**Product**
A hand-operated gear puller for workshops. It draws press-fitted gears, pulleys and bearings off their shafts.

**Why**
Fitters and repair shops handle many part sizes. They want one tool that one person can set up, and that pulls straight without tipping the part.

**Volume**
- 10,000 a year

**What it must handle**
- Parts from 90 to 240 mm across, gripped from outside
- Parts gripped from inside a bore, up to 130 mm
- A gripped face up to 230 mm from the tool's body
- As little as 15 mm of free space behind the part
- At least 200 mm of feed without resetting

**Loads and duty**
- Working pull: 1 tonne (9.8 kN)
- No permanent bending at 1.5 times the working pull
- Users will overdo it: nothing may break at 80 N m on the drive
- Hand force at the working pull: at most 150 N on a 250 mm spanner
- The pull stays on when the user lets go

**Handling**
- Mass: at most 5.5 kg
- The tool keeps its setting while it is offered up to the work
- Changing the reach or grip needs only ordinary spanners

**Must fit**
- A 7/8 inch (22.2 mm) spanner or socket on the drive
- 60 degree centre holes in shaft ends, DIN 332 form A, with mouths from 4.25 to 6.7 mm

**Environment**
- Oily workshops and damp storage; the user greases the tool

---

**What the loads come to**

The working pull is 9.8 kN and the proof load 14.7 kN. The third case is a heave of 80 N m on the drive. With a greased M20 screw, 9.8 kN takes about 20 N m in the thread and 6 N m at the shaft end. In round figures that is 25 N m, so 80 N m gives about 31 kN. I size the load path for 31 kN, which also covers the proof load. That assumes a friction of 0.15. At 0.1 the same heave gives about 43 kN and raises the stresses below by 1.4: the bolts then reach about 680 MPa of 940, the tip's seat 690 of 900 and the jaw 570 of 1,000.

**Three hooks, each on a swinging arm**

Two hooks would carry 4.9 kN each at the working pull and leave the part free to tip about the line between them. Three hooks carry 3.3 kN each and hold it level. In the heave each takes 10.5 kN.

The hooks must close to 90 mm and open to 240 mm. Jaws pinned directly to the yoke would have to lean about 20 degrees at the wide end of a 230 mm reach, and the hooks would sit on their edges. Jaws sliding on fixed beams stay upright, but each beam carries its load about 100 mm out from the hub. That is 1,050 N m in the heave, on a star that is always full size.

I therefore hang each jaw on a pair of parallel straps, with holes 100 mm apart. The inner pivots lie 42 mm from the screw axis. The jaw can move in and out and also tilt, and stays within about 11 degrees of upright over the whole range.

**Making the pull close the hooks**

A jaw free on two pivots could open under load. Each yoke lug therefore runs on past its pivot, between the straps, to 78 mm from the axis. Its end is a fulcrum for the upper part of the jaw. The sloping straps draw the jaw's pivot inward and press the hook onto the work.

On a 175 mm part the straps slope 52 degrees. The lug bears about 75 mm above the jaw's pivot, and the hook lies 142 mm below it and 24 mm inward. The grip is (75 × 0.78 − 24) / 217, or about 0.16 of the pull. It grows with the part. Below about 105 mm across it is gone, and the hooks stay on by friction.

**One jaw for two reaches and two grips**

Each jaw has two pivot holes 50 mm apart and an opposed hook at each end. On a 175 mm part the lower hole gives about 205 mm of reach. The upper gives 100 × sin 62° + 191 − 18, or about 260 mm. Turned round, the jaw hooks outward for bores.

The toes are 24 mm wide and 14 mm long, on a 12 mm shank. Under the part itself, the wedge-shaped hook needs 10 mm at 240 mm across and about 13 mm at 90 mm, where the jaw leans. Run out to a corner, its heel outside the part's edge would then reach about 20 mm down, 5 mm more than the brief allows. The heel is therefore cut off almost level and reaches about 14 mm. The hook is thinnest at the root of the toe, ahead of the cut. In the heave, 10.5 kN × 13 mm over 360 mm³ is about 380 MPa there, well within what the hardened jaw bears.

The jaw's bending moment peaks at both ends of the range, with an effective lever of about 55 mm. In the heave, 10.5 kN × 55 mm over a section modulus of 1,400 mm³ is about 410 MPa. Untreated carbon steel would bend. The jaw is 42CrMo4, drop forged flat and hardened to about 42 HRC, which yields above 1,000 MPa. Forging asks for a parting through the middle, 5 degrees of draft, round edges and gentle flares into the hooks. Bosses and hook sides get about 1 mm of stock and gripping faces about 2 mm, and all are milled. Chrome plating keeps off rust.

**Straps and pivots**

At 240 mm the straps slope about 43 degrees, so a pair carries 10.5 / sin 43°, or about 15.3 kN. One strap alone would bend its bolt with a 10 mm lever, to 1,560 MPa. Two straps put the bolt in double shear. The bending is then 7.65 kN × 6.25 mm over 98 mm³, or 490 MPa, against 940 for class 10.9. An M8 bolt would reach 950 MPa.

The straps are C45, 29 × 5 mm, pierced and blanked in one stroke. At the hole each is stressed to 7.65 kN / 93.5 mm², or 82 MPa.

The bolts are headed from 23MnB4 wire with rolled threads. Their plain shank is 22 mm long, so both shear planes, at 5 and 20 mm, lie clear of the thread.

**Keeping the setting**

The nuts squeeze the straps onto lug and jaw. A level arm needs about 0.9 N m to hold it up. A disc spring under each nut gives 1.4 kN, and 1.4 kN × 0.15 × 2 faces × 8 mm is 3.4 N m. The jaw nearly balances on its pivot and needs far less, but a nut bearing directly on the strap would lose its squeeze as the faces bed in.

Lug and lower jaw boss are both 15 mm thick, which keeps the straps parallel. The upper boss is 14.5 mm thick, so when spare it swings between the straps with 0.25 mm a side.

**Screw and tip**

Over 240 mm of free length, an M16 screw with pinned ends buckles at about 58 kN. That is 1.9 times the heave, and only for a perfectly central push. M20 gives about 130 kN, with yielding allowed for. Its 2.5 mm pitch has a lead angle of 2.5 degrees, far below the friction angle of about 10 degrees, so it holds with the hand off.

The screw is 42CrMo4, with head upset and thread rolled. Rolling sets the neck at 18.4 mm, the blank's diameter.

The tip wears against the shaft, so it is a separate hardened piece, turned, ground and pressed in. At 11 mm across it passes through the yoke's thread. Its shoulder presses the screw with 31 kN / 62 mm², or about 500 MPa, on steel that yields near 900.

**Yoke**

The yoke is C45, drop forged along the hub. The hub is 40 mm across and 36 mm high, with lugs 28 mm high. Where the milled cheeks begin, 10.5 kN × 16 mm over 1,900 mm³ is about 90 MPa. Hardening is for the thread and the lug ends.

**Bought parts and assembly**

Six M10 all-metal lock nuts to ISO 7719 and six DIN 2093 A20 disc springs are bought.

1. Press the tip into the screw.
2. Grease the screw and run it into the yoke, with the sloped half of the lug ends toward the tip.
3. Bolt two straps to each lug, with a disc spring under the nut.
4. Bolt a jaw between each pair of straps, again with a disc spring under the nut.
5. Set all nuts last, so that the arms move by hand and stay put.

**Check against the brief**

- Parts 90 to 240 mm: met from about 105 mm up, missed below. The hooks open to about 266 mm and close to 80 mm. Below 105 mm they need an estimated friction of up to 0.07, where oiled steel has about 0.1. A slip could throw the part, so below 105 mm a clamping band round the jaws must hold the hooks on, with a stop on each jaw, as the band would slide down their taper; its load is to be worked out.
- Bores to 130 mm: missed. Nothing stops the arms swinging inward, so all six nuts must be drawn to 60 N m for this work and reset afterwards. If one slips the hooks let go, so an adjustable spreader round the screw must hold the jaws apart instead, kept from slipping along their bowed edges; its size and weight are to be worked out.
- Reach 230 mm: met, about 255 mm on a 240 mm part.
- Space behind the part, 15 mm: met, about 13 mm at worst under the part itself. Where a wall runs on past the part's edge, the heel of the hook needs about 14 mm on a 90 mm part. That leaves under 1 mm for the forging's tolerance, so the gripping face must be milled to a set height above the heel.
- Feed 200 mm: met, 265 − 36 = 229 mm. At longest reach the tip's flat face stops up to 29 mm short of the hooks; a longer push needs the other hole or a spacer.
- Proof load: met in the sections worked above. The narrow contact between lug end and jaw is to be tested.
- 80 N m: met by calculation in the sections worked above, even at 43 kN. The tip's cone in a small centre hole of a hard shaft is to be tested.
- Hand force: about 100 N by calculation; met.
- Holds when released: met. The lead angle is 2.5 degrees, and the friction angle still 6.6 at a friction of 0.1.
- Mass 5.5 kg: about 4.91 kg from the pieces' volumes; met without the band, the spreader and the second tip. Together they may add 0.59 kg (5.5 − 4.91), and their weight is still to be worked out.
- Keeps its setting: met by calculation. Each pivot holds 3.4 N m, and a level arm needs 0.9. Lock nuts wear each time they are undone; how many changes of hole or grip they stand is to be tested.
- Ordinary spanners: met for outside grips; bolts and nuts are 16 mm across flats. Missed for bores, where setting 60 N m calls for a torque wrench; the spreader ends that.
- Spanner: met. The hexagon is 22.2 mm.
- Centre holes: the cone fits 4.25 mm mouths, but the working pull presses 9.8 kN / 11 mm², or about 890 MPa, on them, so a soft shaft yields until the tip's flat lands. Missed above 4.5 mm: there the flat carries the load from the start and the cone centres only loosely. These mouths need a second tip with a cone of about 7 mm, so the tip must be exchangeable, not pressed in. How the screw holds it, so that the drive neither jams nor loosens it, is to be worked out. In a 5.3 mm mouth that cone alone presses 9.8 kN / 17.2 mm², or about 570 MPa, on the shaft; to be tested on a soft one.
- Damp storage: plated or blackened and greased; to be tested.
- Straight pull, set up by one person: not shown yet. Nothing links the arms, so the hooks are level only with all jaws in the same hole and equally spread; to be tried by one fitter on small and large parts.
- 10,000 a year: forging and blanking suit 30,000 jaws and 60,000 straps; the makers' capacity is still to be asked.

The model that follows doesn't have the band and its stops, the spreader or the exchangeable tips yet. It can't be released without them, nor the jaw dies cut before the band's stops are settled.

design.py (build123d, millimetres) builds the pieces and their assembly, and ends with product, the parts list, where each made piece names the folder of its shop programs. Its other words: bodies: what moves as one, the first standing still; joins: how the copies of a body hold; joints: a tree, each at 0 in the pose drawn; after: joints that move first; stops: copies that meet at the end of a range; order: each copy with the way it comes from, and how far; show: about six seconds of the product at work; stands: false if it is held, hung or bolted down; comes_out: pulls right out; yearly: how many are made in a year; spec: the ratings, loads, sizes and flows of such a product.

FILE: design.py
"""Three-jaw reversible gear puller, 200 mm, rated at 1 tonne."""
from math import radians, sqrt, tan

from build123d import *


# Forgings
DRAFT = 5
EDGE_R, ROOT_R = 2, 3
STOCK = 1  # on the faces that are machined

# Pivots: M10 bolts of class 10.9 with a short rolled thread, and ISO 7719 all-metal lock nuts
BOLT_D, BOLT_PITCH, BOLT_AF, BOLT_HEAD_H, BOLT_HEAD_R = 10, 1.5, 16, 6.4, 0.3
BOLT_L, BOLT_DOME_H = 40, 1.5  # the end stands over two pitches beyond the nut, so that the nut locks
BOLT_SHANK_L, BOLT_STEP_L = 22, 1  # plain through both shear planes
BOLT_BLANK_D = BOLT_D - 0.65 * BOLT_PITCH
BOLT_THREAD_Z = -(BOLT_SHANK_L + BOLT_STEP_L + BOLT_PITCH)
NUT_H, NUT_BLANK_D, NUT_CHAMFER, NUT_MOUTH_D = 9, 18.8, 1.2, 10.8
# The washer at each pivot is a DIN 2093 A20 disc spring. Its 1.4 kN give 3.4 N m of friction; a level arm needs 0.9.
# A jaw is nearly balanced on its lower pivot and needs 0.07 N m at most there, and about 0.4 on the upper one.
# Its spring keeps the squeeze as the faces bed in.
WASHER_D, WASHER_BORE, WASHER_T = 20, 10.2, 1.1
WASHER_FREE_H, WASHER_SQUEEZE = 1.55, 0.3
WASHER_H = WASHER_FREE_H - WASHER_SQUEEZE
PIVOT_D, PIVOT_CHAMFER = 10.3, 1  # the holes in lugs, straps and jaws
GAP = 15  # between the straps: the thickness of the lugs, and of a jaw at its lower pivot

# Strap
STRAP_PITCH, STRAP_W, STRAP_T, STRAP_EDGE_R = 100, 29, 5, 0.4

# Forcing screw, from its lower end upward
THREAD_D, PITCH, THREAD_L = 20, 2.5, 265  # ISO metric M20, rolled
END_CHAMFER = 2
NECK_D, NECK_L = THREAD_D - 0.65 * PITCH, 17  # as thick as the blank of the rolled thread
COLLAR_D, COLLAR_H = 25.8, 3.5
HEX_AF, HEX_H = 22.2, 22.5  # takes a 7/8 inch spanner or socket
HEX_TOP_D, HEX_CHAMFER_H = 21, 2
CROWN_D, CROWN_H, HEAD_R = 17, 4, 0.8
COLLAR_Z = THREAD_L + NECK_L
HEX_Z = COLLAR_Z + COLLAR_H
CROWN_Z = HEX_Z + HEX_H
SEAT_D, SEAT_DEPTH, SEAT_MOUTH_D = 6, 12, 6.5  # takes the tip, whose shoulder bears on the ring round it

# Tip, from its shoulder
TIP_D, TIP_L, TIP_CHAMFER = 11, 7, 0.4
CONE_D, CONE_ANGLE = 4.5, 60  # enters a DIN 332 centre hole
CONE_L = CONE_D / 2 / tan(radians(CONE_ANGLE / 2))
SHANK_D, SHANK_L, SHANK_LEAD = SEAT_D + 0.02, 9, 0.5  # a press fit, ground on both pieces
RELIEF_D, RELIEF_R = 5.5, 0.5  # run-out for the grinding wheel

# Yoke
ARMS = (0, 120, 240)
HUB_D, HUB_H, HUB_CHAMFER = 40, 36, 0.5
LUG_H, LUG_PIVOT = 28, 42
LUG_END, LUG_END_R, LUG_END_STOCK = 78, 4, 2  # the fulcrum of the jaw, milled
LUG_UNDERCUT = 25  # degrees: the end falls back below the parting, so that a leaning jaw still bears high on it
CHEEK_START, CHEEK_R = 26, 8  # where the milled cheeks run out

# Jaw, about its lower pivot: +x outward, +y toward the short end
JAW_HOLES = [(0, 0), (-8.5, 49)]
JAW_T, HOOK_T = 12, 24
BOSS_D, BOSS_DRAFT, BOSS_EDGE_R = 25, 10, 1.5
BOSS_T = GAP - 0.5  # the spare boss swings in between the straps
LAND_D = 18  # on the lower boss, as thick as the lug; it stays outside the straps when that boss is the spare one
JAW_OUTLINE = [  # x, y and corner radius, as forged at the parting
    (-13, 143, 10), (-28.5, 81, 200), (-5.5, -57, 340), (-13.5, -135, 3), (-17, -141, 3),
    (-33, -139.5, 3.3), (-33, -146.5, 3.3), (-15, -153.85, 10), (5.4, -149.3, 6), (26.5, -64, 290), (-1.5, 87, 170),
    (2.5, 121, 3), (6, 126.5, 3), (21, 124.5, 3.3), (21, 131.5, 3.3),
]
TOES = [(-31, -142, 176), (19.5, 127, -4)]  # x, y and heading at the front edge of each gripping face
TOE_L, TOE_ROOT_R, TOE_EDGE_R = 14, 3.2, 0.8
FLARES = (-139, 121)  # the y at which the hooks reach their full thickness
FLARE_R, FLARE_SKEW = 36, -6
PANELS = [(FLARES[0], JAW_HOLES[0][1]), (JAW_HOLES[1][1], FLARES[1])]  # from y to y
PANEL_RIM, PANEL_DEPTH, PANEL_SLOPE, PANEL_R = 4.5, 2, 50, 4
PANEL_ENDS, PANEL_RAMP_R = (-118, 100), 16  # the y at which the floors have swept up to the face

YOKE_Z = 156.9
SCREW_DROP = 146  # from the middle of the yoke to the screw's lower end
SCREW_TURN, BOLT_TURNS = 7, (-5, 35)

# Swings of an arm, in degrees: straps downward, and the jaw's long end inward
JAW_RANGE = (-56.3, 49.3)  # with level straps: from the lug's end to the screw
LINK_RANGE, JAW_BACK = (-13.6, 84.3), -50  # one arm alone, its jaw turned back so far: until it meets the screw, or the tip
WORK_LINK, WORK_JAW = 52, -52.8  # spread for a part about 175 across, with the jaw at its lug

# Ratings
RATED_PULL = 9800  # N
RATED_TORQUE = 25  # N m with a greased thread: 100 N on the user's 250 mm spanner
# For parts from about 105 to 266 across, where the pull presses the hooks on. From 80 to 105 they need a friction of up to 0.07,
# and a slip could throw the part: not without a clamping band, which is still to be designed.
# For bores up to 150, hooks outward, not without a spreader, still to be designed too: six nuts drawn to 60 N m could slip.

ON_BASE = (Align.CENTER, Align.CENTER, Align.MIN)


def upper_rim(half):
    """The edges of a half forging where its drafted walls meet its top."""
    walls = half.faces().filter_by(lambda f: 0 < f.normal_at().Z < 0.5)
    top = half.faces().filter_by(lambda f: f.normal_at().Z > 0.5)
    return walls.edges() & top.edges()


def scoop(floor, rise, radius, ends):
    """A cutter across the jaw: level at the floor, it sweeps up by the radius and has risen so far at both ends."""
    run = sqrt(radius**2 - (radius - rise) ** 2)
    with BuildPart(mode=Mode.PRIVATE) as cutter:
        with BuildSketch(Plane.YZ.rotated((0, 0, FLARE_SKEW))):
            with Locations((sum(ends) / 2, floor + radius)):
                SlotCenterToCenter(ends[1] - ends[0] - 2 * run, 2 * radius)
        extrude(amount=2 * BOSS_D, both=True)
    return cutter.part


def make_jaw_forging():
    hook_z, boss_z = HOOK_T / 2 + STOCK, GAP / 2 + STOCK
    flares = scoop(JAW_T / 2, (HOOK_T - JAW_T) / 2, FLARE_R, FLARES)
    ramps = scoop(JAW_T / 2 - PANEL_DEPTH, PANEL_DEPTH, PANEL_RAMP_R, PANEL_ENDS)
    with BuildPart() as boss:
        with Locations((0, 0, JAW_T / 4)):
            height = boss_z - JAW_T / 4
            Cone(BOSS_D / 2 + height * tan(radians(BOSS_DRAFT)), BOSS_D / 2, height, align=ON_BASE)
        fillet(upper_rim(boss), BOSS_EDGE_R)
    with BuildPart() as jaw:
        with BuildSketch() as outline:
            with BuildLine():
                FilletPolyline([p[:2] for p in JAW_OUTLINE], radius=[p[2] for p in JAW_OUTLINE], close=True)
            make_face()
        extrude(amount=hook_z, taper=DRAFT)
        # The thinner shank flares into both hooks
        add(flares, mode=Mode.SUBTRACT)
        fillet(jaw.edges(Select.NEW).group_by(Axis.Z)[-1], ROOT_R)
        fillet(upper_rim(jaw), EDGE_R)
        # A sunken panel in each arm
        for start, end in PANELS:
            with BuildPart(mode=Mode.SUBTRACT) as panel:
                with BuildSketch(Plane.XY.offset(JAW_T / 2)):
                    add(outline.sketch)
                    with Locations((0, (start + end) / 2)):
                        Rectangle(4 * BOSS_D, end - start + 2 * PANEL_RIM, rotation=FLARE_SKEW, mode=Mode.INTERSECT)
                    offset(amount=-PANEL_RIM - PANEL_R)
                    offset(amount=PANEL_R)
                extrude(amount=-PANEL_DEPTH, taper=PANEL_SLOPE)
                fillet(panel.edges().group_by(Axis.Z)[0], ROOT_R)
                add(ramps, mode=Mode.INTERSECT)
        with Locations(*JAW_HOLES):
            add(boss.part)
        mirror(about=Plane.XY)
    return jaw.part


def make_jaw():
    clear, land_h = 2 * TOE_ROOT_R, (GAP - BOSS_T) / 2
    with BuildPart() as jaw:
        add(make_jaw_forging())
        # The sides of the hooks and the bosses are faced, the pivots drilled and chamfered
        for side in (Plane.XY, Plane.XY.reverse()):
            split(bisect_by=side.offset(HOOK_T / 2), keep=Keep.BOTTOM)
        for side in (1, -1):
            lower, upper = (Location((x, y, side * BOSS_T / 2), (90 - side * 90, 0, 0)) for x, y in JAW_HOLES)
            with Locations(lower, upper):
                Cylinder(BOSS_D, 2 * STOCK, align=ON_BASE, mode=Mode.SUBTRACT)
            with Locations(lower):
                Cylinder(LAND_D / 2, land_h, align=ON_BASE)
            with Locations(lower * Pos(Z=land_h), upper):
                CounterSinkHole(PIVOT_D / 2, PIVOT_D / 2 + PIVOT_CHAMFER, counter_sink_angle=90)
        # The gripping face and the front of each toe are milled square
        with BuildSketch(mode=Mode.PRIVATE) as toe_cut:
            with Locations(((clear - TOE_L) / 2, -TOE_ROOT_R)):
                SlotOverall(TOE_L + clear, clear)
            with Locations((0, -TOE_ROOT_R)):
                Rectangle(clear, TOE_L, align=Align.MIN)
            fillet(toe_cut.vertices().sort_by_distance((0, 0, 0))[0], TOE_EDGE_R)
        with BuildSketch():
            with Locations(*[Location((x, y), heading) for x, y, heading in TOES]):
                add(toe_cut.sketch)
        extrude(amount=HOOK_T, both=True, mode=Mode.SUBTRACT)
    return jaw.part


def yoke_half(end_draft):
    """What one die forms of the yoke, standing on the parting."""
    slope = tan(radians(DRAFT))
    hub_z = HUB_H / 2 + STOCK
    with BuildPart() as lug:
        for z in (0, LUG_H / 2):
            with BuildSketch(Plane.XY.offset(z)):
                length = LUG_END + LUG_END_STOCK - z * tan(radians(end_draft))
                RectangleRounded(length, GAP + 2 * STOCK + (LUG_H - 2 * z) * slope, LUG_END_R, align=(Align.MIN, Align.CENTER))
        loft()
        fillet(upper_rim(lug), EDGE_R)
    with BuildPart() as yoke:
        Cone(HUB_D / 2, HUB_D / 2 - hub_z * slope, hub_z, align=ON_BASE, rotation=(0, 0, 60))
        fillet(upper_rim(yoke), EDGE_R)
        with PolarLocations(0, len(ARMS)):
            add(lug.part)
        fillet(yoke.edges(Select.NEW).filter_by(lambda e: e.center().Z > 0.1), ROOT_R)
    return yoke.part


def make_yoke_forging():
    upper, lower = yoke_half(DRAFT), yoke_half(LUG_UNDERCUT)
    with BuildPart() as yoke:
        add(upper)
        add(lower.mirror(Plane.XY))
    return yoke.part


def make_yoke():
    with BuildPart() as yoke:
        add(make_yoke_forging())
        # The hub is faced, drilled and tapped
        for side in (Plane.XY, Plane.XY.reverse()):
            split(bisect_by=side.offset(HUB_H / 2), keep=Keep.BOTTOM)
            with Locations(side.offset(HUB_H / 2)):
                CounterSinkHole(THREAD_D / 2, THREAD_D / 2 + HUB_CHAMFER, counter_sink_angle=90)
        # Both cheeks of each lug are milled flat for the straps, and its end for the jaw
        with BuildSketch():
            with PolarLocations((CHEEK_START + LUG_END + CHEEK_R) / 2, len(ARMS)):
                with GridLocations(0, GAP + 2 * CHEEK_R, 1, 2):
                    SlotCenterToCenter(LUG_END + CHEEK_R - CHEEK_START, 2 * CHEEK_R)
            with PolarLocations(LUG_END + LUG_END_STOCK, len(ARMS)):
                Rectangle(2 * LUG_END_STOCK, 2 * GAP)
        extrude(amount=HUB_H, both=True, mode=Mode.SUBTRACT)
        with PolarLocations(LUG_PIVOT, len(ARMS)):
            Cylinder(PIVOT_D / 2, 2 * GAP, rotation=(90, 0, 0), mode=Mode.SUBTRACT)
    return yoke.part


def make_strap():
    with BuildPart() as strap:
        with BuildSketch():
            SlotCenterToCenter(STRAP_PITCH, STRAP_W)
        extrude(amount=STRAP_T / 2, both=True)
        fillet(strap.edges().filter_by(Plane.XY), STRAP_EDGE_R)
        with GridLocations(STRAP_PITCH, 0, 2, 1):
            Hole(PIVOT_D / 2)
    return strap.part


def head_profile():
    """The line round the screw's neck and head, as radius and height, from the thread to the axis."""
    top = CROWN_Z + CROWN_H
    with BuildLine(mode=Mode.PRIVATE) as line:
        FilletPolyline((NECK_D / 2, THREAD_L), (NECK_D / 2, COLLAR_Z), (COLLAR_D / 2, COLLAR_Z), (COLLAR_D / 2, CROWN_Z - HEX_CHAMFER_H),
                       (HEX_TOP_D / 2, CROWN_Z), (CROWN_D / 2, CROWN_Z), (CROWN_D / 2, top), (0, top), radius=HEAD_R)
    return line.wire()


def make_forcing_screw():
    r, head = THREAD_D / 2, head_profile()
    with BuildPart() as screw:
        with BuildSketch(Plane.XZ):
            with BuildLine():
                add(head)
                Polyline((0, CROWN_Z + CROWN_H), (0, 0), (r - END_CHAMFER, 0), (r, END_CHAMFER), (r, THREAD_L), (NECK_D / 2, THREAD_L))
            make_face()
        revolve(axis=Axis.Z)
        with BuildSketch(Plane.XY.offset(HEX_Z)):
            Circle(COLLAR_D)
            RegularPolygon(HEX_AF / 2, 6, major_radius=False, mode=Mode.SUBTRACT)
        extrude(amount=HEX_H, mode=Mode.SUBTRACT)
        with Locations(Plane.XY.reverse()):
            CounterSinkHole(SEAT_D / 2, SEAT_MOUTH_D / 2, SEAT_DEPTH, counter_sink_angle=90)
    return screw.part


def make_tip():
    r, shank, relief = TIP_D / 2, SHANK_D / 2, (RELIEF_D / 2 + RELIEF_R, RELIEF_R)
    with BuildPart() as tip:
        with BuildSketch(Plane.XZ):
            Polygon((0, -TIP_L - CONE_L), (CONE_D / 2, -TIP_L), (r - TIP_CHAMFER, -TIP_L), (r, TIP_CHAMFER - TIP_L), (r, 0),
                    (relief[0], 0), relief, (shank, RELIEF_R), (shank, SHANK_L - 2 * SHANK_LEAD),
                    (shank - SHANK_LEAD, SHANK_L), (0, SHANK_L), align=None)
            with Locations(relief):
                Circle(RELIEF_R, mode=Mode.SUBTRACT)
        revolve(axis=Axis.Z)
    return tip.part


def bolt_blank():
    """The line round the bolt before its thread is rolled, as radius and height, from the domed end to the top of the head."""
    r, blank, head = BOLT_D / 2, BOLT_BLANK_D / 2, NUT_BLANK_D / 2
    rim, step, face = (blank, BOLT_DOME_H - BOLT_L), (r, -BOLT_SHANK_L), (head - NUT_CHAMFER, 0)
    with BuildLine(mode=Mode.PRIVATE) as line:
        TangentArc((0, -BOLT_L), rim, tangent=(1, 0))
        Polyline(rim, (blank, -BOLT_SHANK_L - BOLT_STEP_L), step)
        FilletPolyline(step, (r, 0), face, radius=BOLT_HEAD_R)
        Polyline(face, (head, NUT_CHAMFER), (head, BOLT_HEAD_H - NUT_CHAMFER), (head - NUT_CHAMFER, BOLT_HEAD_H), (0, BOLT_HEAD_H))
    return line.wire()


def make_bolt():
    r, blank, end, line = BOLT_D / 2, BOLT_BLANK_D / 2, BOLT_DOME_H - BOLT_L, bolt_blank()
    with BuildPart() as bolt:
        with BuildSketch(Plane.XZ):
            with BuildLine():
                add(line)
                Line((0, BOLT_HEAD_H), (0, -BOLT_L))
            make_face()
            Polygon((0, end), (blank, end), (r, end + r - blank), (r, BOLT_THREAD_Z), (0, BOLT_THREAD_Z), align=None)
        revolve(axis=Axis.Z)
        with BuildSketch():
            Circle(NUT_BLANK_D)
            RegularPolygon(BOLT_AF / 2, 6, major_radius=False, mode=Mode.SUBTRACT)
        extrude(amount=BOLT_HEAD_H, mode=Mode.SUBTRACT)
    return bolt.part


def make_nut():
    with BuildPart() as nut:
        Cylinder(NUT_BLANK_D / 2, NUT_H, align=ON_BASE)
        chamfer(nut.edges().filter_by(GeomType.CIRCLE), NUT_CHAMFER)
        with BuildSketch():
            RegularPolygon(BOLT_AF / 2, 6, major_radius=False)
        extrude(amount=NUT_H, mode=Mode.INTERSECT)
        with Locations(Plane.XY.offset(NUT_H), Plane.XY.reverse()):
            CounterSinkHole(BOLT_D / 2, NUT_MOUTH_D / 2, counter_sink_angle=90)
    return nut.part


def make_washer():
    with BuildPart() as washer:
        with BuildSketch(Plane.XZ):
            Polygon((WASHER_BORE / 2, 0), (WASHER_D / 2, WASHER_H - WASHER_T), (WASHER_D / 2, WASHER_H), (WASHER_BORE / 2, WASHER_T), align=None)
        revolve(axis=Axis.Z)
    return washer.part


def on_arm(arm, radius, across=0):
    """A place on an arm: x outward, y up, z along the pivots toward the bolt heads."""
    return Rot(0, 0, arm) * Location((radius, -across, YOKE_Z), (90, 0, 0))


JAW_PIVOT = LUG_PIVOT + STRAP_PITCH
STRAP_FACE = GAP / 2 + STRAP_T
SCREW_Z = YOKE_Z - SCREW_DROP

if __name__ == "__main__":
    jaw, strap, bolt, nut, washer = make_jaw(), make_strap(), make_bolt(), make_nut(), make_washer()
    assembly = Compound(children=[
        Location((0, 0, YOKE_Z)) * make_yoke(),  # Yoke-1
        Location((0, 0, SCREW_Z), (0, 0, SCREW_TURN)) * make_forcing_screw(),  # Forcing screw-1
        Location((0, 0, SCREW_Z)) * make_tip(),  # Tip-1
        *[on_arm(a, JAW_PIVOT) * jaw for a in ARMS],  # Jaw
        *[on_arm(a, LUG_PIVOT + STRAP_PITCH / 2, s * (GAP + STRAP_T) / 2) * strap for a in ARMS for s in (1, -1)],  # Strap
        *[on_arm(a, r, STRAP_FACE) * Rot(0, 0, turn) * bolt for a in ARMS for r, turn in zip((LUG_PIVOT, JAW_PIVOT), BOLT_TURNS)],  # Bolt
        *[on_arm(a, r, -STRAP_FACE - WASHER_H) * washer for a in ARMS for r in (LUG_PIVOT, JAW_PIVOT)],  # Washer
        *[on_arm(a, r, -STRAP_FACE - WASHER_H - NUT_H) * nut for a in ARMS for r in (LUG_PIVOT, JAW_PIVOT)],  # Nut
    ])


def pivot(name, on, arm, radius, swing, held):
    """A hinge on a bolt, which keeps its setting because the nut squeezes the straps onto lug or boss."""
    place = on_arm(arm, radius)
    return {"name": name, "type": "hinge", "on": on, "moves": name, "at": list(place.position),
            "axis": list(-Plane(place).z_dir), "range": swing, "holds_by": held}


def arm_steps(n, arm):
    """Straps onto the lug, then the jaw between their free ends."""
    frame = Plane(on_arm(arm, 0))
    heads, nuts, outward = list(frame.z_dir), list(-frame.z_dir), list(frame.x_dir)
    steps = [(f"Strap-{2 * n - 1}", heads), (f"Strap-{2 * n}", nuts), (f"Bolt-{2 * n - 1}", heads), (f"Washer-{2 * n - 1}", nuts),
             (f"Nut-{2 * n - 1}", nuts), (f"Jaw-{n}", outward), (f"Bolt-{2 * n}", heads),
             (f"Washer-{2 * n}", nuts), (f"Nut-{2 * n}", nuts)]
    return [{"put": [copy], "from": way, "travel": BOLT_L + 5} for copy, way in steps]


NUMBERED = list(enumerate(ARMS, 1))
DEGREES_PER_MM = 360 / PITCH
FEED_IN = THREAD_L - SCREW_DROP - HUB_H / 2  # until the thread runs out in the hub
FEED_OUT = SCREW_DROP + HUB_H / 2  # until the screw has left the hub
M20, M10 = {"d": THREAD_D, "pitch": PITCH}, {"d": BOLT_D, "pitch": BOLT_PITCH}

product = {
    "name": "Three-jaw reversible gear puller",
    "yearly": 10000,
    "pieces": {
        "Yoke": {"folder": "yoke", "material": "steel C45", "finish": "blackened steel",
                 "threads": [{"male": False, **M20, "from": [0, 0, -HUB_H / 2], "to": [0, 0, HUB_H / 2]}]},
        "Forcing screw": {"folder": "forcing_screw", "material": "alloy steel 42CrMo4", "finish": "blackened steel",
                          "threads": [{"male": True, **M20, "from": [0, 0, 0], "to": [0, 0, THREAD_L]}]},
        "Tip": {"folder": "tip", "material": "alloy steel 42CrMo4", "finish": "zinc steel"},
        "Jaw": {"folder": "jaw", "material": "alloy steel 42CrMo4", "finish": "chrome"},
        "Strap": {"folder": "strap", "material": "steel C45", "finish": "chrome"},
        "Bolt": {"folder": "bolt", "material": "bolt steel 23MnB4", "finish": "zinc steel",
                 "threads": [{"male": True, **M10, "from": [0, 0, BOLT_DOME_H - BOLT_L], "to": [0, 0, BOLT_THREAD_Z]}]},
        "Washer": {"bought": f"disc spring DIN 2093 A20, {WASHER_D} x {WASHER_BORE} x {WASHER_T}, free height {WASHER_FREE_H}",
                   "material": "spring steel", "finish": "zinc steel", "grams": 2},
        "Nut": {"bought": f"all-metal lock nut ISO 7719 M{BOLT_D}, class 10", "material": "steel", "finish": "zinc steel", "grams": 10,
                "threads": [{"male": False, **M10, "from": [0, 0, 0], "to": [0, 0, NUT_H]}]},
    },
    "bodies": {
        "yoke": ["Yoke-1"],
        "screw": ["Forcing screw-1", "Tip-1"],
        **{f"link {n}": [f"{piece}-{k}" for piece in ("Strap", "Bolt", "Washer", "Nut") for k in (2 * n - 1, 2 * n)] for n, _ in NUMBERED},
        **{f"jaw {n}": [f"Jaw-{n}"] for n, _ in NUMBERED},
    },
    "joins": [["Tip-1", "Forcing screw-1", "press"]],

    "joints": [
        {"name": "screw", "type": "screw", "on": "yoke", "moves": "screw", "at": [0, 0, YOKE_Z], "axis": [0, 0, -1], "pitch": PITCH,
         "range": [-FEED_OUT * DEGREES_PER_MM, FEED_IN * DEGREES_PER_MM], "comes_out": True},
        *[{**pivot(f"link {n}", "yoke", a, LUG_PIVOT, LINK_RANGE, [f"Strap-{2 * n - 1}", "Yoke-1"]), "after": {f"jaw {n}": JAW_BACK}} for n, a in NUMBERED],
        *[pivot(f"jaw {n}", f"link {n}", a, JAW_PIVOT, JAW_RANGE, [f"Strap-{2 * n}", f"Jaw-{n}"]) for n, a in NUMBERED],
    ],
    "stops": [{"joint": f"{joint} {n}", "at": at, "between": [f"Jaw-{n}", other]} for n, _ in NUMBERED
              for joint, swing, met in (("jaw", JAW_RANGE, ("Yoke-1", "Forcing screw-1")), ("link", LINK_RANGE, ("Forcing screw-1", "Tip-1")))
              for at, other in zip(swing, met)],
    "order": [
        {"put": ["Yoke-1"]},
        {"group": "spindle", "steps": [{"put": ["Forcing screw-1"]}, {"put": ["Tip-1"], "from": [0, 0, -1], "travel": SEAT_DEPTH}]},
        # The greased screw is turned into the yoke, and all nuts are set last, when the jaws are in
        {"put": ["@spindle"], "from": [0, 0, 1], "travel": SCREW_DROP + HUB_H},
        *[step for n, a in NUMBERED for step in arm_steps(n, a)],
    ],
    "show": [
        {"move": {f"{joint} {n}": angle for n, _ in NUMBERED for joint, angle in (("link", WORK_LINK), ("jaw", WORK_JAW))}, "seconds": 2},
        {"move": {"screw": (FEED_IN - 2) * DEGREES_PER_MM}, "seconds": 4, "steady": True},
    ],
    "stands": False,  # it is held, or hangs on the work

    "spec": {
        "work": [{"drive": "screw", "by": "arm", "out": "screw", "newtons": RATED_PULL}],
        "loads": [{"on": "Tip-1", "newtons": RATED_PULL, "way": [0, 0, 1]}, {"joint": "screw", "newton_metres": RATED_TORQUE},
                  *[{"on": f"Jaw-{n}", "newtons": RATED_PULL / len(ARMS), "way": [0, 0, -1],
                     "at": list((on_arm(a, JAW_PIVOT) * Pos(TOES[0][0] + TOE_L / 2, TOES[0][1])).position)} for n, a in NUMBERED]],
    },
}
